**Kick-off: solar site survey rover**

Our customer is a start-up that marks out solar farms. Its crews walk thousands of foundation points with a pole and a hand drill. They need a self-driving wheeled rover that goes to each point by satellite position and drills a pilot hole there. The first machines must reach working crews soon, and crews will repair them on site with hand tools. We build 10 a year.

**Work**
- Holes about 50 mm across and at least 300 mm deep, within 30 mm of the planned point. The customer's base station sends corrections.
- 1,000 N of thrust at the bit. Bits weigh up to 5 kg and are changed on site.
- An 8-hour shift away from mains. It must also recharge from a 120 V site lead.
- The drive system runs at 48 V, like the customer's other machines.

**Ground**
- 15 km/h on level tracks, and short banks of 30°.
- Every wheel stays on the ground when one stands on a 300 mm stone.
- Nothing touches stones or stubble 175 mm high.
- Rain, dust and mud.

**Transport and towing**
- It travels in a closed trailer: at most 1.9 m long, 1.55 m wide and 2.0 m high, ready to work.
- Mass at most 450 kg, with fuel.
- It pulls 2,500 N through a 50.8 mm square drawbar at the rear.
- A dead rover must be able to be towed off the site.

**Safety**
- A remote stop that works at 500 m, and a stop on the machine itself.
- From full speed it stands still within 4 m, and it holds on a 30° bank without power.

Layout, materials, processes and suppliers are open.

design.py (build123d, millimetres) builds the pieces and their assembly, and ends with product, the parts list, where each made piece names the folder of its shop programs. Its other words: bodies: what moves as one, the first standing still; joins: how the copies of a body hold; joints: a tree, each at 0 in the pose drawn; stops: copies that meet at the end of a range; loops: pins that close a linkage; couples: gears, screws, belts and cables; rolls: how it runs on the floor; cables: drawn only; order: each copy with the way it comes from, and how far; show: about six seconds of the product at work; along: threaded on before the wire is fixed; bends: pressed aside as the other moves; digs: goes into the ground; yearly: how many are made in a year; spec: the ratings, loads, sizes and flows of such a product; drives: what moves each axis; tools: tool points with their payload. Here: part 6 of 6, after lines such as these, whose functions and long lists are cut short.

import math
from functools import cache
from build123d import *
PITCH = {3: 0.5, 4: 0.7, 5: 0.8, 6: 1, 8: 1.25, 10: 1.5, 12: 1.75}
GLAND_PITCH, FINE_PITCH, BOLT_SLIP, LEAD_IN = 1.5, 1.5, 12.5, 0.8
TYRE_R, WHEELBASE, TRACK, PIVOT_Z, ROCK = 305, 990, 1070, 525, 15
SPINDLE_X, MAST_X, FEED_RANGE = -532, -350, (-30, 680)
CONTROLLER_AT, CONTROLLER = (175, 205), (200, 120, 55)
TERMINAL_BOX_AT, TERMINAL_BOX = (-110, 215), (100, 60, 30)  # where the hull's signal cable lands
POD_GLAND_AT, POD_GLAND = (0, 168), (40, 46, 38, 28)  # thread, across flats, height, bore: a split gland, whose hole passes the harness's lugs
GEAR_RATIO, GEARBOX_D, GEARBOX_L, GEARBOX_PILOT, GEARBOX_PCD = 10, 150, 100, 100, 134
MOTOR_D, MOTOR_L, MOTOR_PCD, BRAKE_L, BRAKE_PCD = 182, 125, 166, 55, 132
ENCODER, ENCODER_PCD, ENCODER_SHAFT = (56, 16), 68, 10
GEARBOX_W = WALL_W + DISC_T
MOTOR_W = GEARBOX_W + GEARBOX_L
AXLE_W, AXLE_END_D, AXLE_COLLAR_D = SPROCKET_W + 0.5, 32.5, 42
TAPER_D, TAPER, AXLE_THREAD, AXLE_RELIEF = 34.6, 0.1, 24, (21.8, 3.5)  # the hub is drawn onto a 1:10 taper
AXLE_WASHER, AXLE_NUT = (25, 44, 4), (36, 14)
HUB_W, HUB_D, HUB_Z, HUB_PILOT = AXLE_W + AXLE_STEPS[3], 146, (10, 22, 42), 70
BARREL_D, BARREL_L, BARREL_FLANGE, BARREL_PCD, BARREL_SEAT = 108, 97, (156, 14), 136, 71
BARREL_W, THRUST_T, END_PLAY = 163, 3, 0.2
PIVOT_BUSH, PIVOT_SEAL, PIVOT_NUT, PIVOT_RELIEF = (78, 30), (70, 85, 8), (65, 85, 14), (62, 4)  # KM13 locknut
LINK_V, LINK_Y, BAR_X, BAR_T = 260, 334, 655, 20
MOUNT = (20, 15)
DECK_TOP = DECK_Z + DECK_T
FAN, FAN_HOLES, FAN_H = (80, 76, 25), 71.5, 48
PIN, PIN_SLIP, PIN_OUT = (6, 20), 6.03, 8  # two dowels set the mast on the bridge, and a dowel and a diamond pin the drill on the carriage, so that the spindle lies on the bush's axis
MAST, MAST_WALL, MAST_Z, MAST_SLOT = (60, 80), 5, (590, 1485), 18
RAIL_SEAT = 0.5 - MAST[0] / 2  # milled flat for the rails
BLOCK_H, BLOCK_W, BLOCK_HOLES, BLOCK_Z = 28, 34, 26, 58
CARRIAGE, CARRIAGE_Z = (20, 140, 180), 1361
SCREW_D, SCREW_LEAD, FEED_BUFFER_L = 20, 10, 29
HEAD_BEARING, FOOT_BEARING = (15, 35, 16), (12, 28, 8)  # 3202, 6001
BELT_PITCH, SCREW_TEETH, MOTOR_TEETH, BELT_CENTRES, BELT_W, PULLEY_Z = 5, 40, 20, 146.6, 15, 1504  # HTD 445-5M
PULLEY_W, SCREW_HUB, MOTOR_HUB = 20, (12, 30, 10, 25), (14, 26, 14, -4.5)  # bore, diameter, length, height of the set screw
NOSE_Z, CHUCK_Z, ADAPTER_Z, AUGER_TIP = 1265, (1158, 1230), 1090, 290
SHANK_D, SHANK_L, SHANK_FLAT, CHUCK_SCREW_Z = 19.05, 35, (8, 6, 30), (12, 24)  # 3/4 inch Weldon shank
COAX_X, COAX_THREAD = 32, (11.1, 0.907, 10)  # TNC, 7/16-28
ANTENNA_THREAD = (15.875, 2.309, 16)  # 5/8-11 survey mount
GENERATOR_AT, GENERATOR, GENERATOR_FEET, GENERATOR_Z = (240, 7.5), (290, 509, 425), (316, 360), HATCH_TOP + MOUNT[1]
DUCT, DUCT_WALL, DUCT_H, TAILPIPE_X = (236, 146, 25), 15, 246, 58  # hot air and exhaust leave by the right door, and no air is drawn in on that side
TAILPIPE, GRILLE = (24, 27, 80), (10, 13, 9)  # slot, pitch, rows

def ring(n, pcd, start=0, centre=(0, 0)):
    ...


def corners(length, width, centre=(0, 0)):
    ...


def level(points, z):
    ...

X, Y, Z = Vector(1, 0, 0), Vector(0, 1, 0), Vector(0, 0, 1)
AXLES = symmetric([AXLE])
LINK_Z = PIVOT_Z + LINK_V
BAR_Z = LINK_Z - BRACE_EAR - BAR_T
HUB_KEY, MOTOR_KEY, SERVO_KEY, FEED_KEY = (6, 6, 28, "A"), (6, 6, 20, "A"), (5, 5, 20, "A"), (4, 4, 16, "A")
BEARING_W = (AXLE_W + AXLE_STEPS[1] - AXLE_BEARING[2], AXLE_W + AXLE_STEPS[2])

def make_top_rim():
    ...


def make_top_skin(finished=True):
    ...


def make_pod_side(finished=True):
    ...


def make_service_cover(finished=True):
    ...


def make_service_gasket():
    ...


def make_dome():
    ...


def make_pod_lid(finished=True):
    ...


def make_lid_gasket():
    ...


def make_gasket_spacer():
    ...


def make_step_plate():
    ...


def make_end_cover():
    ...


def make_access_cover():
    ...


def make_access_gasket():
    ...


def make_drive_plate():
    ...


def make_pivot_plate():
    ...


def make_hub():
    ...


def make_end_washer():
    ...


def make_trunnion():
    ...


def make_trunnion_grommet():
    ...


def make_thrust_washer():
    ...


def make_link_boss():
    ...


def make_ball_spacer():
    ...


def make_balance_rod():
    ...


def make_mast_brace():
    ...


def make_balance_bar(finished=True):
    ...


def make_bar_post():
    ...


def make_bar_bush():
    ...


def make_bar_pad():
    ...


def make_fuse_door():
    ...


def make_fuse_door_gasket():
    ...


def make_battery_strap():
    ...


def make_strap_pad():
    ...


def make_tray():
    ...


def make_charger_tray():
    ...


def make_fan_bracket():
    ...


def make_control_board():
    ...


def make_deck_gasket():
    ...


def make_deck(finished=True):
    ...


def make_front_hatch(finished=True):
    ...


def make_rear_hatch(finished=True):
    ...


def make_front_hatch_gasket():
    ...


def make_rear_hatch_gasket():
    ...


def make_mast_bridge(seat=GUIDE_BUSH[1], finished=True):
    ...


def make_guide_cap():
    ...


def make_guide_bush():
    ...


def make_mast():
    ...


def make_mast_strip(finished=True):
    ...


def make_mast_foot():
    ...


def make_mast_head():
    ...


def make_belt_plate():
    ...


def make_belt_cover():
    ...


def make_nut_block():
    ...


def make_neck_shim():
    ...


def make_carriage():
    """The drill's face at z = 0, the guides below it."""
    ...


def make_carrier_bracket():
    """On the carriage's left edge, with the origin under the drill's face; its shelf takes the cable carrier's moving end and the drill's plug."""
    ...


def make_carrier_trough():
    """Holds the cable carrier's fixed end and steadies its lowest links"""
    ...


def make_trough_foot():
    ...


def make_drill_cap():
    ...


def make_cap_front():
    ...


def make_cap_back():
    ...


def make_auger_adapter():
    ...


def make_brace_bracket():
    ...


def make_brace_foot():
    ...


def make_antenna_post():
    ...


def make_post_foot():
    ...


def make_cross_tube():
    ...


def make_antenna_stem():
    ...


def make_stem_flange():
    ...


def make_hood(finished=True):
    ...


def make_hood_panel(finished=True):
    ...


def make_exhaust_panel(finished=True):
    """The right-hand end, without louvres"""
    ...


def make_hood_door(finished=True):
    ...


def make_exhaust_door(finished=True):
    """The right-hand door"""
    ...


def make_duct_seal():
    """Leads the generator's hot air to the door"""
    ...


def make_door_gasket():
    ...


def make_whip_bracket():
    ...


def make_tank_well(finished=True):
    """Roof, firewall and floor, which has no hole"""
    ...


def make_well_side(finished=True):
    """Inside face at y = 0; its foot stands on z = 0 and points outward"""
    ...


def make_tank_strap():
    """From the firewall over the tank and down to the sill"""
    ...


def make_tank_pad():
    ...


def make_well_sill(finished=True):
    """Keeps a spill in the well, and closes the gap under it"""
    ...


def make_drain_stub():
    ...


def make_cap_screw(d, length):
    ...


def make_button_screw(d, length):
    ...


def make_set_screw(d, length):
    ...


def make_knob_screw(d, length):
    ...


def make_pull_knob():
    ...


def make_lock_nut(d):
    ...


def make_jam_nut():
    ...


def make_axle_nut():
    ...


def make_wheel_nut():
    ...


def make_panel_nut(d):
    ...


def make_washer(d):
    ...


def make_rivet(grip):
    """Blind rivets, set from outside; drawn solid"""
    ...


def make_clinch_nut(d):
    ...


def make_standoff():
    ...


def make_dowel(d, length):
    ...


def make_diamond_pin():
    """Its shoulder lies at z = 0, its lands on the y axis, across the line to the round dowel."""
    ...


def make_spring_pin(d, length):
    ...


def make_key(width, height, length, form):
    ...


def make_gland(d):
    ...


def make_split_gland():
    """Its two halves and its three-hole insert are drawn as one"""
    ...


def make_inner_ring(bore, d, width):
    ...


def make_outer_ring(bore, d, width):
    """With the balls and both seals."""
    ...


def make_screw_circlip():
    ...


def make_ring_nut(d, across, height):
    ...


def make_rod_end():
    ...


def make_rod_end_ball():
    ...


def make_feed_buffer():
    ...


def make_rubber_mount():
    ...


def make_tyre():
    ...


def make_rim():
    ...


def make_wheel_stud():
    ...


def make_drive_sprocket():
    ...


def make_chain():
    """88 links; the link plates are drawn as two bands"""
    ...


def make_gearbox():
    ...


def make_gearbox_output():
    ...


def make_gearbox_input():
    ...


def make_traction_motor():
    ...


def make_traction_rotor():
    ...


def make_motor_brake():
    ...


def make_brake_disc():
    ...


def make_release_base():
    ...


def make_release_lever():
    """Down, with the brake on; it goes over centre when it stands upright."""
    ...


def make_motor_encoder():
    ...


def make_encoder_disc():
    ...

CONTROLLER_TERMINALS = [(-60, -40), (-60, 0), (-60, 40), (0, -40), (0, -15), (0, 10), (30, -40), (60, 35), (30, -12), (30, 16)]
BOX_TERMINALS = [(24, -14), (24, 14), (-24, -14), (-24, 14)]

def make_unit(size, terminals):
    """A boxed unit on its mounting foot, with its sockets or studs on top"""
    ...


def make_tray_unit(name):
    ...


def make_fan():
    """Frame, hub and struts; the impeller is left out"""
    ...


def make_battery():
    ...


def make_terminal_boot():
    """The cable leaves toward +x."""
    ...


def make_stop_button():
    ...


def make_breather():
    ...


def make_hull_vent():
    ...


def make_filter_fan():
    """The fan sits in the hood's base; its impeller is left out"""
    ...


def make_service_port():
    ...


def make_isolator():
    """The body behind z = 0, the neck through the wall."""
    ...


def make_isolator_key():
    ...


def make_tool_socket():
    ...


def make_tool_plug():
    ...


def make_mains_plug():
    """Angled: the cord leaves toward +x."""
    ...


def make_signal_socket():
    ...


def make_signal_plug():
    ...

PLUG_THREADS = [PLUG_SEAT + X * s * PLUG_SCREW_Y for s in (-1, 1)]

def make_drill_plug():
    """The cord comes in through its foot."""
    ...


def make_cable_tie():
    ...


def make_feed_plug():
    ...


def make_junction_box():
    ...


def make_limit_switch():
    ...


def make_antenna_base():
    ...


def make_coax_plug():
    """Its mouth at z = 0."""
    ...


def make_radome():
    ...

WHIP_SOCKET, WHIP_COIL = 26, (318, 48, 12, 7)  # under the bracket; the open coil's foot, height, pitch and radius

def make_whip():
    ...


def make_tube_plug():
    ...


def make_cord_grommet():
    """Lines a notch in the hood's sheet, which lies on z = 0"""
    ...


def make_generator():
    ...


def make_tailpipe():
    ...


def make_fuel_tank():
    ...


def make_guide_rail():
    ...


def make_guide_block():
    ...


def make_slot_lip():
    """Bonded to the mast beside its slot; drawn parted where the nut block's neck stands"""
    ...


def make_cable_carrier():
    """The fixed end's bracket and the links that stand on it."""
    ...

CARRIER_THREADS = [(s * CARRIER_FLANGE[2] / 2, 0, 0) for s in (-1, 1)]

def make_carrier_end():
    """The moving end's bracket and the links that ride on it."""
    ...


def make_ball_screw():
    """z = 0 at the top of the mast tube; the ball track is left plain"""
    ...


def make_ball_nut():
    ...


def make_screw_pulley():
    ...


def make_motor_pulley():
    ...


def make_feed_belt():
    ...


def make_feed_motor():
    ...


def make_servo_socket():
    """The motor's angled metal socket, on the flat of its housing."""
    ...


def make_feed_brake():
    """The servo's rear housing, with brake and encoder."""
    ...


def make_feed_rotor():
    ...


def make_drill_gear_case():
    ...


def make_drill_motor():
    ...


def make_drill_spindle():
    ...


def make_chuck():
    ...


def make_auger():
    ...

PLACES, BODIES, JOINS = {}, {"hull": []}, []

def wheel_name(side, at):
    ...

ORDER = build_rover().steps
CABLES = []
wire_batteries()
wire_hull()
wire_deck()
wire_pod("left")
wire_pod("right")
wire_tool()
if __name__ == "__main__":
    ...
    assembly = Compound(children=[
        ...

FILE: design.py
        *[at * make_end_washer() for at in PLACES["End washer"]],  # End washer
        *[at * make_button_screw(10, 25) for at in PLACES["Button screw M10x25"]],  # Button screw M10x25
        *[at * make_hub() for at in PLACES["Hub"]],  # Hub
        *[at * make_wheel_stud() for at in PLACES["Wheel stud"]],  # Wheel stud
        *[at * make_key(*HUB_KEY) for at in PLACES["Hub key"]],  # Hub key
        *[at * make_washer(24) for at in PLACES["Washer M24"]],  # Washer M24
        *[at * make_axle_nut() for at in PLACES["Axle nut"]],  # Axle nut
        *[at * make_traction_motor() for at in PLACES["Traction motor"]],  # Traction motor
        *[at * make_traction_rotor() for at in PLACES["Traction rotor"]],  # Traction rotor
        *[at * make_key(*MOTOR_KEY) for at in PLACES["Motor key"]],  # Motor key
        *[at * make_motor_brake() for at in PLACES["Motor brake"]],  # Motor brake
        *[at * make_brake_disc() for at in PLACES["Brake disc"]],  # Brake disc
        *[at * make_cap_screw(6, 65) for at in PLACES["Cap screw M6x65"]],  # Cap screw M6x65
        *[at * make_motor_encoder() for at in PLACES["Motor encoder"]],  # Motor encoder
        *[at * make_encoder_disc() for at in PLACES["Encoder disc"]],  # Encoder disc
        *[at * make_gearbox() for at in PLACES["Gearbox"]],  # Gearbox
        *[at * make_gearbox_output() for at in PLACES["Gearbox output"]],  # Gearbox output
        *[at * make_gearbox_input() for at in PLACES["Gearbox input"]],  # Gearbox input
        *[at * make_drive_plate() for at in PLACES["Drive plate"]],  # Drive plate
        *[at * make_drive_sprocket() for at in PLACES["Drive sprocket"]],  # Drive sprocket
        *[at * make_pivot_plate() for at in PLACES["Pivot plate"]],  # Pivot plate
        *[at * make_trunnion() for at in PLACES["Trunnion"]],  # Trunnion
        *[at * make_cap_screw(10, 30) for at in PLACES["Cap screw M10x30"]],  # Cap screw M10x30
        *[at * make_trunnion_grommet() for at in PLACES["Trunnion grommet"]],  # Trunnion grommet
        *[at * make_cap_screw(10, 35) for at in PLACES["Cap screw M10x35"]],  # Cap screw M10x35
        *[at * make_chain() for at in PLACES["Chain"]],  # Chain
        *[at * make_end_cover() for at in PLACES["End cover"]],  # End cover
        *[at * make_button_screw(5, 6) for at in PLACES["Button screw M5x6"]],  # Button screw M5x6
        *[at * make_access_gasket() for at in PLACES["Access gasket"]],  # Access gasket
        *[at * make_access_cover() for at in PLACES["Access cover"]],  # Access cover
        *[at * make_button_screw(4, 8) for at in PLACES["Button screw M4x8"]],  # Button screw M4x8
        *[at * make_gland(16) for at in PLACES["Gland M16"]],  # Gland M16
        *[at * make_unit(CONTROLLER, tuple(CONTROLLER_TERMINALS)) for at in PLACES["Traction controller"]],  # Traction controller
        *[at * make_unit(TERMINAL_BOX, tuple(BOX_TERMINALS)) for at in PLACES["Terminal box"]],  # Terminal box
        *[at * make_release_base() for at in PLACES["Release base"]],  # Release base
        *[at * make_release_lever() for at in PLACES["Release lever"]],  # Release lever
        *[at * make_split_gland() for at in PLACES["Split gland"]],  # Split gland
        *[at * make_panel_nut(40) for at in PLACES["Panel nut M40"]],  # Panel nut M40
        *[at * make_cap_screw(4, 8) for at in PLACES["Cap screw M4x8"]],  # Cap screw M4x8
        *[at * make_top_skin() for at in PLACES["Top skin"]],  # Top skin
        *[at * make_top_rim() for at in PLACES["Top rim"]],  # Top rim
        *[at * make_clinch_nut(5) for at in PLACES["Clinch nut M5"]],  # Clinch nut M5
        *[at * make_step_plate() for at in PLACES["Step plate"]],  # Step plate
        *[at * make_breather() for at in PLACES["Breather"]],  # Breather
        *[at * make_panel_nut(22) for at in PLACES["Panel nut M22"]],  # Panel nut M22
        *[at * make_stop_button() for at in PLACES["Stop button"]],  # Stop button
        *[at * make_rivet(8) for at in PLACES["Rivet 5x8"]],  # Rivet 5x8
        *[at * make_pod_side() for at in PLACES["Pod side"]],  # Pod side
        *[at * make_service_port() for at in PLACES["Service port"]],  # Service port
        *[at * make_rivet(6) for at in PLACES["Rivet 5x6"]],  # Rivet 5x6
        *[at * make_thrust_washer() for at in PLACES["Thrust washer"]],  # Thrust washer
        *[at * make_ring_nut(*PIVOT_NUT) for at in PLACES["Pivot locknut"]],  # Pivot locknut
        *[at * make_tool_socket() for at in PLACES["Power socket"]],  # Power socket
        *[at * make_tool_plug() for at in PLACES["Power plug"]],  # Power plug
        *[at * make_tool_socket() for at in PLACES["Pod socket"]],  # Pod socket
        *[at * make_tool_plug() for at in PLACES["Pod plug"]],  # Pod plug
        *[at * make_battery() for at in PLACES["Battery"]],  # Battery
        *[at * make_battery_strap() for at in PLACES["Battery strap"]],  # Battery strap
        *[at * make_strap_pad() for at in PLACES["Strap pad"]],  # Strap pad
        *[at * make_terminal_boot() for at in PLACES["Terminal boot"]],  # Terminal boot
        *[at * make_cap_screw(8, 12) for at in PLACES["Cap screw M8x12"]],  # Cap screw M8x12
        *[at * make_rubber_mount() for at in PLACES["Rubber mount"]],  # Rubber mount
        *[at * make_cap_screw(6, 10) for at in PLACES["Cap screw M6x10"]],  # Cap screw M6x10
        PLACES["Tray"][0] * make_tray(),  # Tray-1
        PLACES["Charger tray"][0] * make_charger_tray(),  # Charger tray-1
        *[at * make_standoff() for at in PLACES["Standoff"]],  # Standoff
        PLACES["Control board"][0] * make_control_board(),  # Control board-1
        *[at * make_cap_screw(3, 8) for at in PLACES["Cap screw M3x8"]],  # Cap screw M3x8
        PLACES["Main fuse"][0] * make_tray_unit("Main fuse"),  # Main fuse-1
        PLACES["Plus bar"][0] * make_tray_unit("Plus bar"),  # Plus bar-1
        PLACES["Contactor"][0] * make_tray_unit("Contactor"),  # Contactor-1
        PLACES["Drive bar"][0] * make_tray_unit("Drive bar"),  # Drive bar-1
        PLACES["Minus bar"][0] * make_tray_unit("Minus bar"),  # Minus bar-1
        PLACES["Charger"][0] * make_tray_unit("Charger"),  # Charger-1
        PLACES["Converter"][0] * make_tray_unit("Converter"),  # Converter-1
        PLACES["Battery guard"][0] * make_tray_unit("Battery guard"),  # Battery guard-1
        PLACES["Feed drive"][0] * make_tray_unit("Feed drive"),  # Feed drive-1
        PLACES["Drill relay"][0] * make_tray_unit("Drill relay"),  # Drill relay-1
        PLACES["Safety relay"][0] * make_tray_unit("Safety relay"),  # Safety relay-1
        PLACES["Radio"][0] * make_tray_unit("Radio"),  # Radio-1
        PLACES["Computer"][0] * make_tray_unit("Computer"),  # Computer-1
        PLACES["GNSS receiver"][0] * make_tray_unit("GNSS receiver"),  # GNSS receiver-1
        *[at * make_cap_screw(4, 10) for at in PLACES["Cap screw M4x10"]],  # Cap screw M4x10
        *[at * make_fan_bracket() for at in PLACES["Fan bracket"]],  # Fan bracket
        *[at * make_clinch_nut(4) for at in PLACES["Clinch nut M4"]],  # Clinch nut M4
        *[at * make_fan() for at in PLACES["Pod fan"]],  # Pod fan
        *[at * make_cap_screw(4, 30) for at in PLACES["Cap screw M4x30"]],  # Cap screw M4x30
        *[at * make_cap_screw(6, 12) for at in PLACES["Cap screw M6x12"]],  # Cap screw M6x12
        PLACES["Isolator"][0] * make_isolator(),  # Isolator-1
        PLACES["Isolator key"][0] * make_isolator_key(),  # Isolator key-1
        PLACES["Tool socket"][0] * make_tool_socket(),  # Tool socket-1
        *[at * make_signal_socket() for at in PLACES["Signal socket"]],  # Signal socket
        *[at * make_fuse_door_gasket() for at in PLACES["Fuse door gasket"]],  # Fuse door gasket
        *[at * make_fuse_door() for at in PLACES["Fuse door"]],  # Fuse door
        PLACES["Filter fan"][0] * make_filter_fan(),  # Filter fan-1
        PLACES["Hull vent"][0] * make_hull_vent(),  # Hull vent-1
        PLACES["Deck gasket"][0] * make_deck_gasket(),  # Deck gasket-1
        *[at * make_washer(6) for at in PLACES["Washer M6"]],  # Washer M6
        PLACES["Deck"][0] * make_deck(),  # Deck-1
        PLACES["Mains inlet"][0] * make_tool_socket(),  # Mains inlet-1
        *[at * make_gland(12) for at in PLACES["Gland M12"]],  # Gland M12
        PLACES["Gland M20"][0] * make_gland(20),  # Gland M20-1
        PLACES["Bar pad"][0] * make_bar_pad(),  # Bar pad-1
        PLACES["Bar post"][0] * make_bar_post(),  # Bar post-1
        *[at * make_button_screw(6, 16) for at in PLACES["Button screw M6x16"]],  # Button screw M6x16
        PLACES["Front hatch gasket"][0] * make_front_hatch_gasket(),  # Front hatch gasket-1
        PLACES["Rear hatch gasket"][0] * make_rear_hatch_gasket(),  # Rear hatch gasket-1
        PLACES["Front hatch"][0] * make_front_hatch(),  # Front hatch-1
        PLACES["Rear hatch"][0] * make_rear_hatch(),  # Rear hatch-1
        *[at * make_button_screw(6, 25) for at in PLACES["Button screw M6x25"]],  # Button screw M6x25
        PLACES["Cross tube"][0] * make_cross_tube(),  # Cross tube-1
        *[at * make_antenna_post() for at in PLACES["Antenna post"]],  # Antenna post
        *[at * make_post_foot() for at in PLACES["Post foot"]],  # Post foot
        *[at * make_antenna_stem() for at in PLACES["Antenna stem"]],  # Antenna stem
        *[at * make_stem_flange() for at in PLACES["Stem flange"]],  # Stem flange
        *[at * make_coax_plug() for at in PLACES["Coax plug"]],  # Coax plug
        *[at * make_antenna_base() for at in PLACES["Antenna base"]],  # Antenna base
        *[at * make_radome() for at in PLACES["Radome"]],  # Radome
        *[at * make_tube_plug() for at in PLACES["Tube plug"]],  # Tube plug
        *[at * make_cable_tie() for at in PLACES["Cable tie"]],  # Cable tie
        *[at * make_cap_screw(6, 20) for at in PLACES["Cap screw M6x20"]],  # Cap screw M6x20
        PLACES["Balance bar"][0] * make_balance_bar(),  # Balance bar-1
        PLACES["Bar bush"][0] * make_bar_bush(),  # Bar bush-1
        *[at * make_link_boss() for at in PLACES["Link boss"]],  # Link boss
        *[at * make_ball_spacer() for at in PLACES["Ball spacer"]],  # Ball spacer
        *[at * make_balance_rod() for at in PLACES["Balance rod"]],  # Balance rod
        *[at * make_rod_end() for at in PLACES["Rod end"]],  # Rod end
        *[at * make_rod_end_ball() for at in PLACES["Rod end ball"]],  # Rod end ball
        *[at * make_jam_nut() for at in PLACES["Jam nut"]],  # Jam nut
        *[at * make_cap_screw(12, 40) for at in PLACES["Cap screw M12x40"]],  # Cap screw M12x40
        *[at * make_cap_screw(12, 55) for at in PLACES["Cap screw M12x55"]],  # Cap screw M12x55
        *[at * make_washer(12) for at in PLACES["Washer M12"]],  # Washer M12
        *[at * make_lock_nut(12) for at in PLACES["Lock nut M12"]],  # Lock nut M12
        *[at * make_service_cover() for at in PLACES["Service cover"]],  # Service cover
        *[at * make_dome() for at in PLACES["Dome"]],  # Dome
        *[at * make_rivet(4) for at in PLACES["Rivet 5x4"]],  # Rivet 5x4
        *[at * make_service_gasket() for at in PLACES["Service gasket"]],  # Service gasket
        *[at * make_button_screw(5, 10) for at in PLACES["Button screw M5x10"]],  # Button screw M5x10
        *[at * make_lid_gasket() for at in PLACES["Lid gasket"]],  # Lid gasket
        *[at * make_gasket_spacer() for at in PLACES["Gasket spacer"]],  # Gasket spacer
        *[at * make_pod_lid() for at in PLACES["Pod lid"]],  # Pod lid
        *[at * make_knob_screw(5, 12) for at in PLACES["Knob screw M5x12"]],  # Knob screw M5x12
        PLACES["Mast"][0] * make_mast(),  # Mast-1
        *[at * make_guide_rail() for at in PLACES["Guide rail"]],  # Guide rail
        *[at * make_cap_screw(4, 14) for at in PLACES["Cap screw M4x14"]],  # Cap screw M4x14
        *[at * make_guide_block() for at in PLACES["Guide block"]],  # Guide block
        *[at * make_slot_lip() for at in PLACES["Slot lip"]],  # Slot lip
        PLACES["Mast foot"][0] * make_mast_foot(),  # Mast foot-1
        PLACES["Bearing 6001 inner"][0] * make_inner_ring(*FOOT_BEARING),  # Bearing 6001 inner-1
        PLACES["Bearing 6001 outer"][0] * make_outer_ring(*FOOT_BEARING),  # Bearing 6001 outer-1
        *[at * make_feed_buffer() for at in PLACES["Feed buffer"]],  # Feed buffer
        PLACES["Ball screw"][0] * make_ball_screw(),  # Ball screw-1
        PLACES["Screw circlip"][0] * make_screw_circlip(),  # Screw circlip-1
        PLACES["Ball nut"][0] * make_ball_nut(),  # Ball nut-1
        PLACES["Nut block"][0] * make_nut_block(),  # Nut block-1
        PLACES["Neck shim"][0] * make_neck_shim(),  # Neck shim-1
        PLACES["Mast head"][0] * make_mast_head(),  # Mast head-1
        PLACES["Bearing 3202 inner"][0] * make_inner_ring(*HEAD_BEARING),  # Bearing 3202 inner-1
        PLACES["Bearing 3202 outer"][0] * make_outer_ring(*HEAD_BEARING),  # Bearing 3202 outer-1
        PLACES["Screw locknut"][0] * make_ring_nut(15, 25, 5),  # Screw locknut-1
        PLACES["Belt plate"][0] * make_belt_plate(),  # Belt plate-1
        *[at * make_cap_screw(6, 25) for at in PLACES["Cap screw M6x25"]],  # Cap screw M6x25
        PLACES["Feed motor"][0] * make_feed_motor(),  # Feed motor-1
        PLACES["Servo socket"][0] * make_servo_socket(),  # Servo socket-1
        PLACES["Feed brake"][0] * make_feed_brake(),  # Feed brake-1
        PLACES["Feed rotor"][0] * make_feed_rotor(),  # Feed rotor-1
        PLACES["Servo key"][0] * make_key(*SERVO_KEY),  # Servo key-1
        PLACES["Motor pulley"][0] * make_motor_pulley(),  # Motor pulley-1
        *[at * make_set_screw(4, 6) for at in PLACES["Set screw M4x6"]],  # Set screw M4x6
        *[at * make_cap_screw(5, 25) for at in PLACES["Cap screw M5x25"]],  # Cap screw M5x25
        *[at * make_lock_nut(5) for at in PLACES["Lock nut M5"]],  # Lock nut M5
        PLACES["Feed key"][0] * make_key(*FEED_KEY),  # Feed key-1
        PLACES["Screw pulley"][0] * make_screw_pulley(),  # Screw pulley-1
        PLACES["Feed belt"][0] * make_feed_belt(),  # Feed belt-1
        PLACES["Belt cover"][0] * make_belt_cover(),  # Belt cover-1
        PLACES["Mast strip"][0] * make_mast_strip(),  # Mast strip-1
        *[at * make_button_screw(4, 6) for at in PLACES["Button screw M4x6"]],  # Button screw M4x6
        *[at * make_limit_switch() for at in PLACES["Limit switch"]],  # Limit switch
        PLACES["Brace bracket"][0] * make_brace_bracket(),  # Brace bracket-1
        *[at * make_cap_screw(5, 10) for at in PLACES["Cap screw M5x10"]],  # Cap screw M5x10
        PLACES["Mast bridge"][0] * make_mast_bridge(),  # Mast bridge-1
        PLACES["Guide bush"][0] * make_guide_bush(),  # Guide bush-1
        PLACES["Guide cap"][0] * make_guide_cap(),  # Guide cap-1
        *[at * make_cap_screw(8, 60) for at in PLACES["Cap screw M8x60"]],  # Cap screw M8x60
        *[at * make_dowel(10, 24) for at in PLACES["Dowel 10x24"]],  # Dowel 10x24
        *[at * make_dowel(*PIN) for at in PLACES["Dowel 6x20"]],  # Dowel 6x20
        PLACES["Diamond pin"][0] * make_diamond_pin(),  # Diamond pin-1
        PLACES["Junction box"][0] * make_junction_box(),  # Junction box-1
        *[at * make_cap_screw(5, 16) for at in PLACES["Cap screw M5x16"]],  # Cap screw M5x16
        *[at * make_cap_screw(8, 35) for at in PLACES["Cap screw M8x35"]],  # Cap screw M8x35
        PLACES["Carriage"][0] * make_carriage(),  # Carriage-1
        *[at * make_cap_screw(4, 16) for at in PLACES["Cap screw M4x16"]],  # Cap screw M4x16
        PLACES["Drill gear case"][0] * make_drill_gear_case(),  # Drill gear case-1
        PLACES["Drill motor"][0] * make_drill_motor(),  # Drill motor-1
        PLACES["Drill spindle"][0] * make_drill_spindle(),  # Drill spindle-1
        PLACES["Chuck"][0] * make_chuck(),  # Chuck-1
        PLACES["Drill cap"][0] * make_drill_cap(),  # Drill cap-1
        PLACES["Cap back"][0] * make_cap_back(),  # Cap back-1
        PLACES["Cap front"][0] * make_cap_front(),  # Cap front-1
        *[at * make_button_screw(5, 12) for at in PLACES["Button screw M5x12"]],  # Button screw M5x12
        PLACES["Carrier bracket"][0] * make_carrier_bracket(),  # Carrier bracket-1
        PLACES["Trough foot"][0] * make_trough_foot(),  # Trough foot-1
        PLACES["Carrier trough"][0] * make_carrier_trough(),  # Carrier trough-1
        PLACES["Cable carrier"][0] * make_cable_carrier(),  # Cable carrier-1
        PLACES["Carrier end"][0] * make_carrier_end(),  # Carrier end-1
        PLACES["Drill plug"][0] * make_drill_plug(),  # Drill plug-1
        PLACES["Auger adapter"][0] * make_auger_adapter(),  # Auger adapter-1
        PLACES["Auger"][0] * make_auger(),  # Auger-1
        PLACES["Auger pin"][0] * make_spring_pin(8, 40),  # Auger pin-1
        *[at * make_set_screw(8, 12) for at in PLACES["Set screw M8x12"]],  # Set screw M8x12
        PLACES["Tool plug"][0] * make_tool_plug(),  # Tool plug-1
        *[at * make_signal_plug() for at in PLACES["Signal plug"]],  # Signal plug
        PLACES["Mains plug"][0] * make_mains_plug(),  # Mains plug-1
        *[at * make_brace_foot() for at in PLACES["Brace foot"]],  # Brace foot
        *[at * make_mast_brace() for at in PLACES["Mast brace"]],  # Mast brace
        *[at * make_cap_screw(12, 45) for at in PLACES["Cap screw M12x45"]],  # Cap screw M12x45
        PLACES["Feed plug"][0] * make_feed_plug(),  # Feed plug-1
        PLACES["Generator"][0] * make_generator(),  # Generator-1
        PLACES["Fuel tank"][0] * make_fuel_tank(),  # Fuel tank-1
        PLACES["Tank well"][0] * make_tank_well(),  # Tank well-1
        *[at * make_well_side() for at in PLACES["Well side"]],  # Well side
        PLACES["Well sill"][0] * make_well_sill(),  # Well sill-1
        PLACES["Drain stub"][0] * make_drain_stub(),  # Drain stub-1
        *[at * make_tank_pad() for at in PLACES["Tank pad"]],  # Tank pad
        *[at * make_tank_strap() for at in PLACES["Tank strap"]],  # Tank strap
        *[at * make_button_screw(6, 20) for at in PLACES["Button screw M6x20"]],  # Button screw M6x20
        PLACES["Tailpipe"][0] * make_tailpipe(),  # Tailpipe-1
        PLACES["Hood"][0] * make_hood(),  # Hood-1
        *[at * make_cord_grommet() for at in PLACES["Cord grommet"]],  # Cord grommet
        PLACES["Hood panel"][0] * make_hood_panel(),  # Hood panel-1
        PLACES["Exhaust panel"][0] * make_exhaust_panel(),  # Exhaust panel-1
        *[at * make_door_gasket() for at in PLACES["Door gasket"]],  # Door gasket
        PLACES["Whip bracket"][0] * make_whip_bracket(),  # Whip bracket-1
        PLACES["Whip antenna"][0] * make_whip(),  # Whip antenna-1
        *[at * make_panel_nut(16) for at in PLACES["Panel nut M16"]],  # Panel nut M16
        PLACES["Hood door"][0] * make_hood_door(),  # Hood door-1
        *[at * make_pull_knob() for at in PLACES["Pull knob"]],  # Pull knob
        PLACES["Exhaust door"][0] * make_exhaust_door(),  # Exhaust door-1
        PLACES["Duct seal"][0] * make_duct_seal(),  # Duct seal-1
        *[at * make_rim() for at in PLACES["Rim"]],  # Rim
        *[at * make_tyre() for at in PLACES["Tyre"]],  # Tyre
        *[at * make_wheel_nut() for at in PLACES["Wheel nut"]],  # Wheel nut
    ])

# ================================================================ the product
GREY, HOOD_GREY, CAP_GREY, BLACK = "#55595d paint", "#5a606a paint", "#767e88 paint", "#1d1e20 paint"
SHEET, PLATE, STEEL, BAR = "aluminium 5052-H32", "aluminium 6061-T6", "mild steel S235", "steel C45"
MADE = {
    (SHEET, GREY): ["Top skin", "Pod side", "Service cover", "Dome", "Pod lid", "Step plate", "Hull tub", "Front wall",
                    "Rear wall", "Bulkhead", "Pivot doubler", "Battery rail", "Tray ledge", "Rim corner", "Stop rib", "Deck", "Front hatch", "Rear hatch", "Hood panel", "Hood door", "Exhaust door",
                    "Top rim", "Spine", "Bar pad", "Hitch pad", "Fuse shelf", "Fuse door", "Exhaust panel", "Tank well", "Well side", "Well sill", "Socket plate", "Lashing eye", "Hose guide"],
    (PLATE, GREY): ["Stop post", "Drain stub"],
    (SHEET, HOOD_GREY): ["Hood"],
    (SHEET, CAP_GREY): ["Drill cap", "Cap front", "Cap back"],
    (SHEET, BLACK): ["Pod wall", "Under skin", "Case roof", "Case floor", "Case back", "Axle pad", "Access cover", "Belt cover", "Carrier bracket", "Whip bracket",
                     "Under rim", "End cover", "Carrier trough", "Trough foot"],
    (SHEET, "aluminium"): ["Battery strap", "Fan bracket", "Tank strap"],
    (PLATE, "aluminium"): ["Gasket spacer", "Drive plate", "Pivot plate", "Axle housing", "Pivot housing", "Link boss", "Balance rod", "Balance bar", "Tray", "Charger tray", "Mast foot", "Mast head", "Nut block"],
    (PLATE, BLACK): ["Case post", "Mast bridge", "Guide cap", "Belt plate", "Carriage", "Mast brace"],
    (PLATE, "#34373b paint"): ["Antenna post", "Post foot", "Cross tube", "Antenna stem", "Stem flange"],
    (STEEL, "#62666b paint"): ["Left frame side", "Right frame side", "Cargo rail", "Bumper", "Bumper lug"],
    (STEEL, BLACK): ["Left tool rail", "Right tool rail", "Mast", "Brace bracket", "Brace foot", "Hitch plate", "Hitch receiver"],
    (BAR, "zinc steel"): ["Trunnion", "Bar post", "Ball spacer", "Auger adapter"],
    (BAR, BLACK): ["Hub", "End washer"],
    ("alloy steel 42CrMo4", "blackened steel"): ["Axle"],
    ("case-hardening steel 16MnCr5", "blackened steel"): ["Guide bush"],
    ("stainless steel 304", "stainless steel"): ["Mast strip", "Neck shim"],
    ("phosphor bronze", "bronze"): ["Pivot bush", "Thrust washer", "Bar bush"],
    ("rubber NBR", "black rubber"): ["Access gasket", "Deck gasket", "Rear hatch gasket"],
    ("rubber EPDM", "black rubber"): ["Service gasket", "Front hatch gasket", "Trunnion grommet"],
    ("foam", "black rubber"): ["Lid gasket", "Door gasket", "Fuse door gasket", "Strap pad", "Tank pad", "Duct seal"],
    ("FR4", "green plastic"): ["Control board"],
}
PIECES = {name: {"folder": name.lower().replace(" ", "_"), "material": material, "finish": finish} for (material, finish), names in MADE.items() for name in names}


def thread(d, start, end, male=False, pitch=None):
    return {"male": male, "d": d, "pitch": pitch or PITCH[d], "from": list(start), "to": list(end)}


def threads(d, points, way, depth):
    return [thread(d, p, Vector(p) - way * depth) for p in points]


def stud(d, top, length, pitch=None):
    return [thread(d, (0, 0, top), (0, 0, top - length), True, pitch)]


def hub_thread(bore, d, length, z):
    return threads(4, [(0, d / 2, z)], Y, (d - bore) / 2)


def buy(name, bought, finish="steel", grams=None, material=None, tapped_at=None):
    given = {"bought": bought, "finish": finish, "grams": grams, "material": material, "threads": tapped_at}
    PIECES[name] = {word: value for word, value in given.items() if value}


STANDARDS = {"Cap screw": "ISO4762", "Button screw": "ISO7380", "Hex screw": "ISO4017", "Set screw": "ISO4026", "Lock nut": "ISO7040", "Washer": "ISO7089", "Rivet": "RIVET", "Clinch nut": "CLINCH", "Dowel": "ISO2338", "Gland": "GLAND"}
for piece in PLACES:
    kind, _, size = piece.rpartition(" ")
    if kind in STANDARDS:
        buy(piece, f"{STANDARDS[kind]} {size}", {"Gland": "black plastic", "Rivet": "aluminium"}.get(kind, "stainless steel"))
buy("Gland M20", "cable gland M20 x 1.5, IP68", "black plastic", 12, "PA6", stud(20, 0, 8, GLAND_PITCH))
buy("Split gland", "split cable gland M40 x 1.5 with a three-hole insert, IP66", "black plastic", 55, "PA6", stud(POD_GLAND[0], 0, 14, GLAND_PITCH))
for size in (16, 22, POD_GLAND[0]):
    buy(f"Panel nut M{size}", f"panel nut M{size} x 1.5", "nickel", size / 2, "brass", [thread(size, (0, 0, 0), (0, 0, 5), pitch=GLAND_PITCH)])
for size, words, grams in (("6207", "deep groove ball bearing 6207-2RS, 35 x 72 x 17", 290), ("3202", "angular contact ball bearing 3202-2RS, 15 x 35 x 16", 70), ("6001", "deep groove ball bearing 6001-2RS, 12 x 28 x 8", 22)):
    buy(f"Bearing {size} inner", words, grams=round(0.3 * grams))
    buy(f"Bearing {size} outer", words, grams=round(0.7 * grams))
for piece, key in (("Hub key", HUB_KEY), ("Motor key", MOTOR_KEY), ("Servo key", SERVO_KEY), ("Feed key", FEED_KEY)):
    buy(piece, "parallel key DIN 6885 {3} {0} x {1} x {2}".format(*key), material="steel C45")
NECK = stud(22, 0, 14, GLAND_PITCH)
GEARBOX, MOTOR = "planetary gearbox 150, 10:1, 300 N m, 480 N m peak, splined output", "brushless motor 48 V 3.5 kW, 10 N m, 35 N m peak, 3300 rpm, with Hall sensors and thermistor"
BRAKE, SHAFT_ENCODER, RELEASE = "spring-applied brake 24 V 40 W, 32 N m, with hand release and varistor", "incremental kit encoder 5 V, 1024 lines, bore 10", "over-centre hand lever with Bowden cable"
SERVO_NAME, BALL_SCREW, DRILL, ANTENNA = "servo motor 48 V 400 W, 1.27 N m, 3000 rpm, with 24 V brake and encoder", "ball screw 2010 with nut, ends machined", "drill motor 120 V 1300 W, two gears, 500 rpm, double insulated, doweled foot, field and armature brought out", "GNSS survey antenna, 5/8-11 mount"
buy("Jam nut", "ISO4035 M12", "stainless steel")
buy("Wheel nut", "DIN1587 M12", "chrome")
buy("Standoff", "STANDOFF M3x16")
buy("Diamond pin", "diamond locating pin with shoulder, shank 4 r6 x 8, head 5.97 x 9.5, land 1", "stainless steel", 2)
buy("Auger pin", "slotted spring pin ISO 8752 8 x 40", "blackened steel", 9, "spring steel")
buy("Knob screw M5x12", "knurled thumb screw M5 x 12, head 22", "stainless steel", 22, tapped_at=stud(5, 0, 12))
buy("Pull knob", "mushroom knob 24 with M5 x 12 stud", "black plastic", 9, tapped_at=stud(5, 0, 12))
buy("Axle nut", "all-metal lock nut M24 x 1.5, low", "blackened steel", 70, tapped_at=[thread(AXLE_THREAD, (0, 0, 0), (0, 0, AXLE_NUT[1]), pitch=FINE_PITCH)])
buy("Washer M24", "ISO7089 M24", "blackened steel")
buy("Wheel stud", "knurled wheel stud M12 x 30", "zinc steel", 38, tapped_at=stud(12, HUB_Z[0] - HUB_Z[1], 18))
buy("Circlip", "circlip DIN 472 72 x 2.5", "blackened steel", 18, "spring steel")
buy("Screw circlip", "circlip DIN 471 12 x 1", "blackened steel", 0.5, "spring steel")
buy("Axle seal", "shaft seal DIN 3760 AS 35 x 62 x 8", "black rubber", 25, "rubber NBR")
buy("Pivot seal", "shaft seal DIN 3760 AS 70 x 85 x 8", "black rubber", 25, "rubber NBR")
buy("Pivot locknut", "self-locking bearing nut KM13, M65 x 2", "steel", 220, tapped_at=[thread(PIVOT_NUT[0], (0, 0, 0), (0, 0, PIVOT_NUT[2]), pitch=2)])
buy("Screw locknut", "self-locking bearing nut KM2, M15 x 1", "steel", 10, tapped_at=[thread(15, (0, 0, 0), (0, 0, 5), pitch=1)])
buy("Rod end", "rod end M12, male, PTFE-lined", "zinc steel", 60, tapped_at=[thread(12, (20, 0, 0), (54, 0, 0), True)])
buy("Rod end ball", "rod end M12, male, PTFE-lined", "chrome", 25)
buy("Pivot buffer", "rubber buffer ring 66 x 39 x 48", "black rubber", 125, "rubber NR")
buy("Feed buffer", "polyurethane buffer ring 36 x 24 x 29", "#c9a23a plastic", 20, "rubber")
buy("Rubber mount", "anti-vibration mount 20 x 15, M6 stud and socket", "black rubber", 18, tapped_at=stud(6, 0, 10) + threads(6, [(0, 0, MOUNT[1])], Z, 8))

buy("Tyre", "turf tyre 24 x 12.00-12, 4 ply, tubeless", "#2b2b2b rubber", 9500, "rubber NR")
buy("Rim", "steel wheel 12 x 8.5, eight spokes, 5 on 114.3", BLACK, 5200, "steel")
buy("Wheel sprocket", "sprocket 50B26, hardened, 1-1/8 inch hexagon bore", "blackened steel", 1250)
buy("Drive sprocket", "double sprocket DS50A13, hardened, splined bore ISO 14 6 x 26 x 32", "blackened steel", 450)
buy("Chain", "roller chain ANSI 50H, 88 links", "steel", 1620)
buy("Gearbox", GEARBOX, "#303236 paint", 7500, tapped_at=threads(8, level(ring(6, GEARBOX_PCD), 0), -Z, 18))
buy("Gearbox output", GEARBOX, "steel", 2700, tapped_at=threads(10, [(0, 0, AXLE_W - GEARBOX_W)], -Z, 24))
buy("Gearbox input", GEARBOX, "steel", 500)
buy("Traction motor", MOTOR, "aluminium", 5600, tapped_at=threads(8, level(ring(4, MOTOR_PCD, 45), 0), -Z, 18) + threads(6, level(ring(3, BRAKE_PCD, 30), MOTOR_L), Z, 14))
buy("Traction rotor", MOTOR, "steel", 2400)
buy("Motor brake", BRAKE, "zinc steel", 3800, tapped_at=threads(4, level(ring(2, ENCODER_PCD, 90), BRAKE_L), Z, 8))
buy("Motor encoder", SHAFT_ENCODER, "black plastic", 45)
buy("Encoder disc", SHAFT_ENCODER, "aluminium", 8)
buy("Brake disc", BRAKE, "#6b5b4a plastic", 400)
buy("Release base", RELEASE, "aluminium", 240)
buy("Release lever", RELEASE, "#c0281e plastic", 70)
buy("Terminal box", "terminal box 100 x 60 x 30 with twelve spring terminals", "#8d9094 plastic", 130)
buy("Traction controller", "brushless motor controller 48 V 100 A, 300 A peak, with two-channel safe torque off, CAN, encoder and thermistor inputs, a low-side brake switch and a fan output", "#24262b paint", 1700)
buy("Battery", "lithium iron phosphate battery 12.8 V 80 Ah, 200 A, for four in series, with protection that blocks charging in frost", "#26282b plastic", 10000)
buy("Terminal boot", "battery terminal boot for 35 mm2 cable", "black rubber", 12, "rubber EPDM")
buy("Main fuse", "fuse holder 58 V with a MEGA fuse 200 A and a 30 A branch", "black plastic", 150)
buy("Contactor", "contactor 48 V 400 A with precharge, coil 24 V", "black plastic", 450)
buy("Plus bar", "fused bus bar 300 A, one 30 A branch", "#b3261e plastic", 200)
buy("Drive bar", "fused bus bar 300 A, two 125 A branches and one of 30 A", "#b3261e plastic", 240)
buy("Minus bar", "insulated bus bar 300 A with shunt and battery monitor", "black plastic", 330)
buy("Charger", "battery charger 120 V to 48 V 25 A for lithium iron phosphate, fan-cooled, with flat-battery start, enable input and 24 V auxiliary output", "aluminium", 3600)
buy("Filter fan", "hooded filter fan 136 x 110, IP55, 24 V 4 W, with running signal", "black plastic", 300, tapped_at=threads(4, level(corners(FAN_HOLES, FAN_HOLES), 0), -Z, 7))
buy("Pod fan", "circulating fan 80 x 80 x 25, 48 V 5 W", "black plastic", 90, "PA6")
buy("Converter", "DC converter 48 V to 24 V 10 A, with three fused outputs", "aluminium", 500)
buy("Battery guard", "low-voltage battery disconnect 48 V 30 A, set to 46 V", "#2c3e66 plastic", 150)
buy("Feed drive", "servo drive 48 V 30 A with two-channel safe torque off, CAN and a low-side brake switch", "#2c3e66 plastic", 400)
buy("Drill relay", "reversing relay 120 V 20 A with soft start, load-shedding break contact, current sensor and RCD, coil 24 V", "#d8d8d2 plastic", 350)
buy("Safety relay", "two-channel safety relay 24 V with five 8 A safety contacts and one break contact", "#e0b81c plastic", 350)
buy("Radio", "radio modem with remote stop receiver 24 V 5 W", "#2c3e66 plastic", 250)
buy("Computer", "fanless computer 24 V 30 W", "#24262b paint", 1500)
buy("GNSS receiver", "dual-antenna RTK receiver with inertial unit 24 V 5 W", "aluminium", 400)
buy("Stop button", "emergency stop button 22 mm, two contacts", "#c0281e plastic", 70, tapped_at=NECK)
buy("Breather", "breather vent M22 x 1.5", "black plastic", 30, tapped_at=NECK)
buy("Hull vent", "hooded filter vent 136 x 110, IP55, 29 cm2 free", "black plastic", 190, tapped_at=threads(4, level(corners(FAN_HOLES, FAN_HOLES), 0), -Z, 7))
buy("Service port", "sealed service socket 22 mm with cap", "black plastic", 30, tapped_at=NECK)
ISOLATOR_NAME = "battery isolator switch 48 V 300 A with key and auxiliary contact"
buy("Isolator", ISOLATOR_NAME, "black plastic", 200, tapped_at=stud(22, 14, 14, GLAND_PITCH))
buy("Isolator key", ISOLATOR_NAME, "#c0281e plastic", 15)
buy("Tool socket", "keyed circular power socket 22 mm, five poles, 250 V 16 A, IP67", "black plastic", 35, tapped_at=NECK + stud(20, 18, 14, 1))
buy("Tool plug", "keyed circular power plug, five poles, 250 V 16 A, IP67", "black plastic", 50, tapped_at=[thread(20, (0, 0, 4), (0, 0, 18), pitch=1)])
for socket, plug, words, grams in (("Power socket", "Power plug", "keyed single-pole locking {} 120 A, for 25 mm2", 45), ("Pod socket", "Pod plug", "keyed circular {}, twelve poles, 5 A", 30),
                                   ("Mains inlet", "Mains plug", "keyed mains {}, two poles and earth, 125 V 20 A, IP67", 45)):
    buy(socket, words.format("panel connector") + ", 22 mm neck", "black plastic", grams, tapped_at=NECK + stud(20, 18, 14, 1))
    buy(plug, words.format("cable connector"), "black plastic", grams + 10, tapped_at=[thread(20, (0, 0, 4), (0, 0, 18), pitch=1)])
buy("Signal socket", "M12 sensor socket, A-coded, four poles, M16 panel neck, IP67", "nickel", 20, tapped_at=stud(16, 0, 14, GLAND_PITCH) + stud(12, 13, 10, 1))
buy("Signal plug", "M12 sensor plug, A-coded, four poles, IP67", "black plastic", 20, tapped_at=[thread(12, (0, 0, 3), (0, 0, 13), pitch=1)])
buy("Drill plug", "keyed angled cord coupling with foot, five poles, 250 V 16 A, IP67", "black plastic", 80, tapped_at=threads(4, PLUG_THREADS, Y, 7))
CARRIER_NAME = "energy chain 19 x 26, pitch 20, bend radius 63, 53 links, with end brackets"
buy("Cable carrier", CARRIER_NAME, "black plastic", 180, "PA6-GF30")
buy("Carrier end", CARRIER_NAME, "black plastic", 110, "PA6-GF30", threads(4, CARRIER_THREADS, -Z, 7))
buy("Cable tie", "cable tie 4.8 x 200, weatherproof", "black plastic", 1, "PA6")
buy("Slot lip", "self-adhesive sealing lip 16 x 1.5 x 846", "black rubber", 25, "rubber NBR")
buy("Feed plug", "keyed in-line coupling for servo power and encoder, IP67", "#d8d8d2 plastic", 60)
buy("Junction box", "junction box 120 x 80 x 55, IP66, with terminals", "#55595d plastic", 250)
buy("Limit switch", "inductive proximity switch 24 V, factor 1, range 4 mm", "#e0b81c plastic", 35)
buy("Antenna base", ANTENNA, "#34373b plastic", 350, tapped_at=[thread(ANTENNA_THREAD[0], (0, 0, 0), (0, 0, 20), pitch=ANTENNA_THREAD[1]),
                                                               thread(COAX_THREAD[0], (COAX_X, 0, 0), (COAX_X, 0, -COAX_THREAD[2]), True, COAX_THREAD[1])])
buy("Coax plug", "TNC plug for 5 mm coax", "nickel", 14, "brass", [thread(COAX_THREAD[0], (0, 0, 0), (0, 0, COAX_THREAD[2] - 2), pitch=COAX_THREAD[1])])
buy("Radome", ANTENNA, "white plastic", 120)
buy("Whip antenna", "UHF whip antenna 450 MHz, 16 mm bulkhead mount", "black plastic", 140, tapped_at=stud(16, 0, 14, GLAND_PITCH) + stud(COAX_THREAD[0], COAX_THREAD[2] - WHIP_SOCKET, COAX_THREAD[2], COAX_THREAD[1]))
buy("Tube plug", "ribbed tube plug 42", "#34373b plastic", 10, "LDPE")
buy("Cord grommet", "open cable grommet for a 30 mm notch in 2 mm sheet", "black rubber", 6, "rubber EPDM")
buy("Generator", "petrol inverter generator 120 V 2.2 kW with breaker and remote start", "#26282b plastic", 21500,
    tapped_at=[thread(TAILPIPE[0], *[(TAILPIPE_X, GENERATOR[1] / 2 + y, DECK_TOP + DUCT_H - GENERATOR_Z) for y in (0, 10)], True, FINE_PITCH)])
buy("Tailpipe", "exhaust extension 27 x 80 with spark screen, M24 x 1.5", "stainless steel", 75, tapped_at=[thread(TAILPIPE[0], (0, 0, 0), (0, 0, 12), pitch=FINE_PITCH)])
buy("Fuel tank", "fuel tank 9 litres with slanted filler neck, vented cap and self-sealing outlet coupling, filled", "#26282b plastic", 8300)
buy("Guide rail", "linear guide rail HGR15 x 893", "steel", 1295)
buy("Guide block", "linear guide block HGH15CA with wipers", "steel", 180, tapped_at=threads(4, [(-BLOCK_H, y, z) for y, z in corners(BLOCK_HOLES, BLOCK_HOLES)], -X, 6))
buy("Ball screw", BALL_SCREW, "steel", 2000, tapped_at=stud(15, PULLEY_Z - MAST_Z[1], PULLEY_Z - MAST_Z[1], 1))
buy("Ball nut", BALL_SCREW, "steel", 330)
buy("Screw pulley", "timing pulley HTD 5M, 40 teeth, bore 12 with keyway", "aluminium", 170, tapped_at=hub_thread(*SCREW_HUB))
buy("Motor pulley", "timing pulley HTD 5M, 20 teeth, flanged, bore 14 with keyway", "aluminium", 45, tapped_at=hub_thread(*MOTOR_HUB))
buy("Feed belt", "timing belt HTD 445-5M-15", "black rubber", 26, "rubber CR")
buy("Feed motor", SERVO_NAME, "#24262b paint", 960)
buy("Feed brake", SERVO_NAME, "#3b3d40 paint", 650)
buy("Servo socket", SERVO_NAME, "nickel", 40)
buy("Feed rotor", SERVO_NAME, "steel", 350)
buy("Drill gear case", DRILL, "#8b8a80 paint", 4200)
buy("Drill motor", DRILL, "#c8321e plastic", 4300)
buy("Drill spindle", DRILL, "blackened steel", 1300, tapped_at=stud(15.875, CHUCK_Z[1] - NOSE_Z, 20, 1.5875))
buy("Chuck", "side-lock chuck for a 3/4 inch Weldon shank, 5/8-16 mount with left-hand retaining screw", "blackened steel", 750,
    tapped_at=[thread(15.875, (0, 0, CHUCK_Z[1] - CHUCK_Z[0]), (0, 0, CHUCK_Z[1] - CHUCK_Z[0] - 22), pitch=1.5875), *threads(8, [(0, -23, z) for z in CHUCK_SCREW_Z], -Y, 14)])
buy("Auger", "earth auger bit 51 x 845, hardened", "#4a443c paint", 2900, "steel")
for piece in ("Circlip", "Screw circlip"):
    PIECES[piece]["flexible"] = True

JOINTS, COUPLES, DRIVES, WHEELS = [], [], [], []
FORWARD = [0, -1, 0]  # a wheel that turns about this rolls the rover forward


def hinge(name, on, at, axis, **more):
    JOINTS.append({"name": name, "type": "hinge", "on": on, "moves": name, "at": list(at), "axis": axis, **more})


def on_body(piece, body):
    return next(name for name in BODIES[body] if name.rpartition("-")[0] == piece)


for n, (side, y) in enumerate((("left", -1), ("right", 1))):
    pod, drive, rotor = f"{side} pod", f"{side} drive", f"{side} rotor"
    hinge(pod, "hull", (0, y * (BARREL_W + BARREL_L / 2), PIVOT_Z), [0, 1, 0], **({"range": [-ROCK, ROCK]} if side == "left" else {}))
    hinge(drive, pod, (0, y * GEARBOX_W, PIVOT_Z), FORWARD)
    hinge(rotor, pod, (0, y * (MOTOR_W + MOTOR_L / 2), PIVOT_Z), FORWARD)
    COUPLES.append({"follows": rotor, "drive": drive, "ratio": GEAR_RATIO, "between": [on_body("Gearbox input", rotor), on_body("Gearbox output", drive)], "unit": True})
    DRIVES.append({"joint": drive, "by": [on_body("Traction motor", pod), on_body("Traction rotor", rotor)], "rated": 95, "peak": 332, "speed": 1850, "brake": True})
    for k, at in enumerate(AXLES):
        wheel = wheel_name(side, at)
        hinge(wheel, pod, (-y * at[0], y * sum(BEARING_W) / 2, TYRE_R), FORWARD)
        COUPLES.append({"follows": wheel, "drive": drive, "between": [on_body("Wheel sprocket", wheel), on_body("Drive sprocket", drive)], "belt": f"Chain-{2 * n + k + 1}"})
        WHEELS.append([wheel, on_body("Tyre", wheel)])
hinge("balance bar", "hull", (BAR_X, 0, BAR_Z + BAR_T / 2), [0, 0, 1])
JOINTS += [{"name": f"{side} link", "type": "ball", "on": "balance bar", "moves": f"{side} link", "at": [BAR_X, y * LINK_Y, LINK_Z], "axis": [0, 0, 1]} for side, y in (("left", -1), ("right", 1))]
JOINTS.append({"name": "feed", "type": "slide", "on": "hull", "moves": "carriage", "at": [MAST_X + RAIL_SEAT - 10, 0, CARRIAGE_Z], "axis": [0, 0, -1], "range": list(FEED_RANGE)})
hinge("feed screw", "hull", (MAST_X, 0, MAST_Z[1] - HEAD_BEARING[2] / 2), [0, 0, 1])
hinge("feed rotor", "hull", (MAST_X + BELT_CENTRES, 0, MAST_Z[1]), [0, 0, 1])
hinge("spindle", "carriage", (SPINDLE_X, 0, NOSE_Z + 35), [0, 0, -1])
COUPLES += [{"follows": "feed screw", "drive": "feed", "ratio": 360 / SCREW_LEAD, "between": ["Ball screw-1", "Ball nut-1"], "unit": True},
            {"follows": "feed rotor", "drive": "feed screw", "between": ["Motor pulley-1", "Screw pulley-1"], "belt": "Feed belt-1"}]
DRIVES += [{"joint": "feed", "by": ["Feed motor-1", "Feed rotor-1"], "rated": 1400, "peak": 4000, "speed": 250, "brake": True},
           {"joint": "spindle", "by": ["Drill gear case-1", "Drill spindle-1"], "rated": 20, "peak": 50, "speed": 3000}]

product = {
    "name": "Solar site survey rover",
    "yearly": 10,
    "pieces": PIECES,
    "bodies": BODIES,
    "joins": JOINS,
    "joints": JOINTS,
    "loops": [{"between": [f"{side} link", f"{side} pod"], "type": "ball", "at": [0, y * LINK_Y, LINK_Z], "axis": [0, 1, 0]} for side, y in (("left", -1), ("right", 1))],
    # The right pod follows the left through the linkage, and meets its own two buffers at the same time.
    "stops": [{"joint": "left pod", "at": -ROCK, "between": ["Case roof-1", "Pivot buffer-1"]}, {"joint": "left pod", "at": ROCK, "between": ["Case roof-1", "Pivot buffer-2"]},
              {"joint": "feed", "at": FEED_RANGE[0], "between": ["Ball nut-1", "Feed buffer-2"]}, {"joint": "feed", "at": FEED_RANGE[1], "between": ["Feed buffer-1", "Mast foot-1"]}],
    "couples": COUPLES,
    "bends": [[lip, "Nut block-1"] for lip in ("Slot lip-1", "Slot lip-2")],
    "drives": DRIVES,
    "rolls": {"along": [-1, 0, 0], "wheels": WHEELS, "driven_by": "left front wheel"},  # all four wheels are driven, and the sides steer by their difference
    "tools": [{"on": "Auger-1", "at": [SPINDLE_X, 0, AUGER_TIP], "payload_kg": 5}],
    "digs": ["Auger-1"],
    "cables": CABLES,
    "order": ORDER,
    "show": [{"move": {"left drive": 360, "right drive": 360}, "seconds": 1.6}, {"move": {"feed": 670, "spindle": 1440}, "seconds": 1.8}, {"move": {"feed": 0, "spindle": 2160}, "seconds": 1.2},
             {"move": {"left drive": 720, "right drive": 720}, "seconds": 1.4}],
    "spec": {"grams": 450000,
             "volts": 48,
             "loads": [{"on": "Hitch receiver-1", "newtons": 2500, "way": [1, 0, 0]}, {"on": "Auger-1", "newtons": 1000, "way": [0, 0, 1], "at": [SPINDLE_X, 0, AUGER_TIP]}]},
}
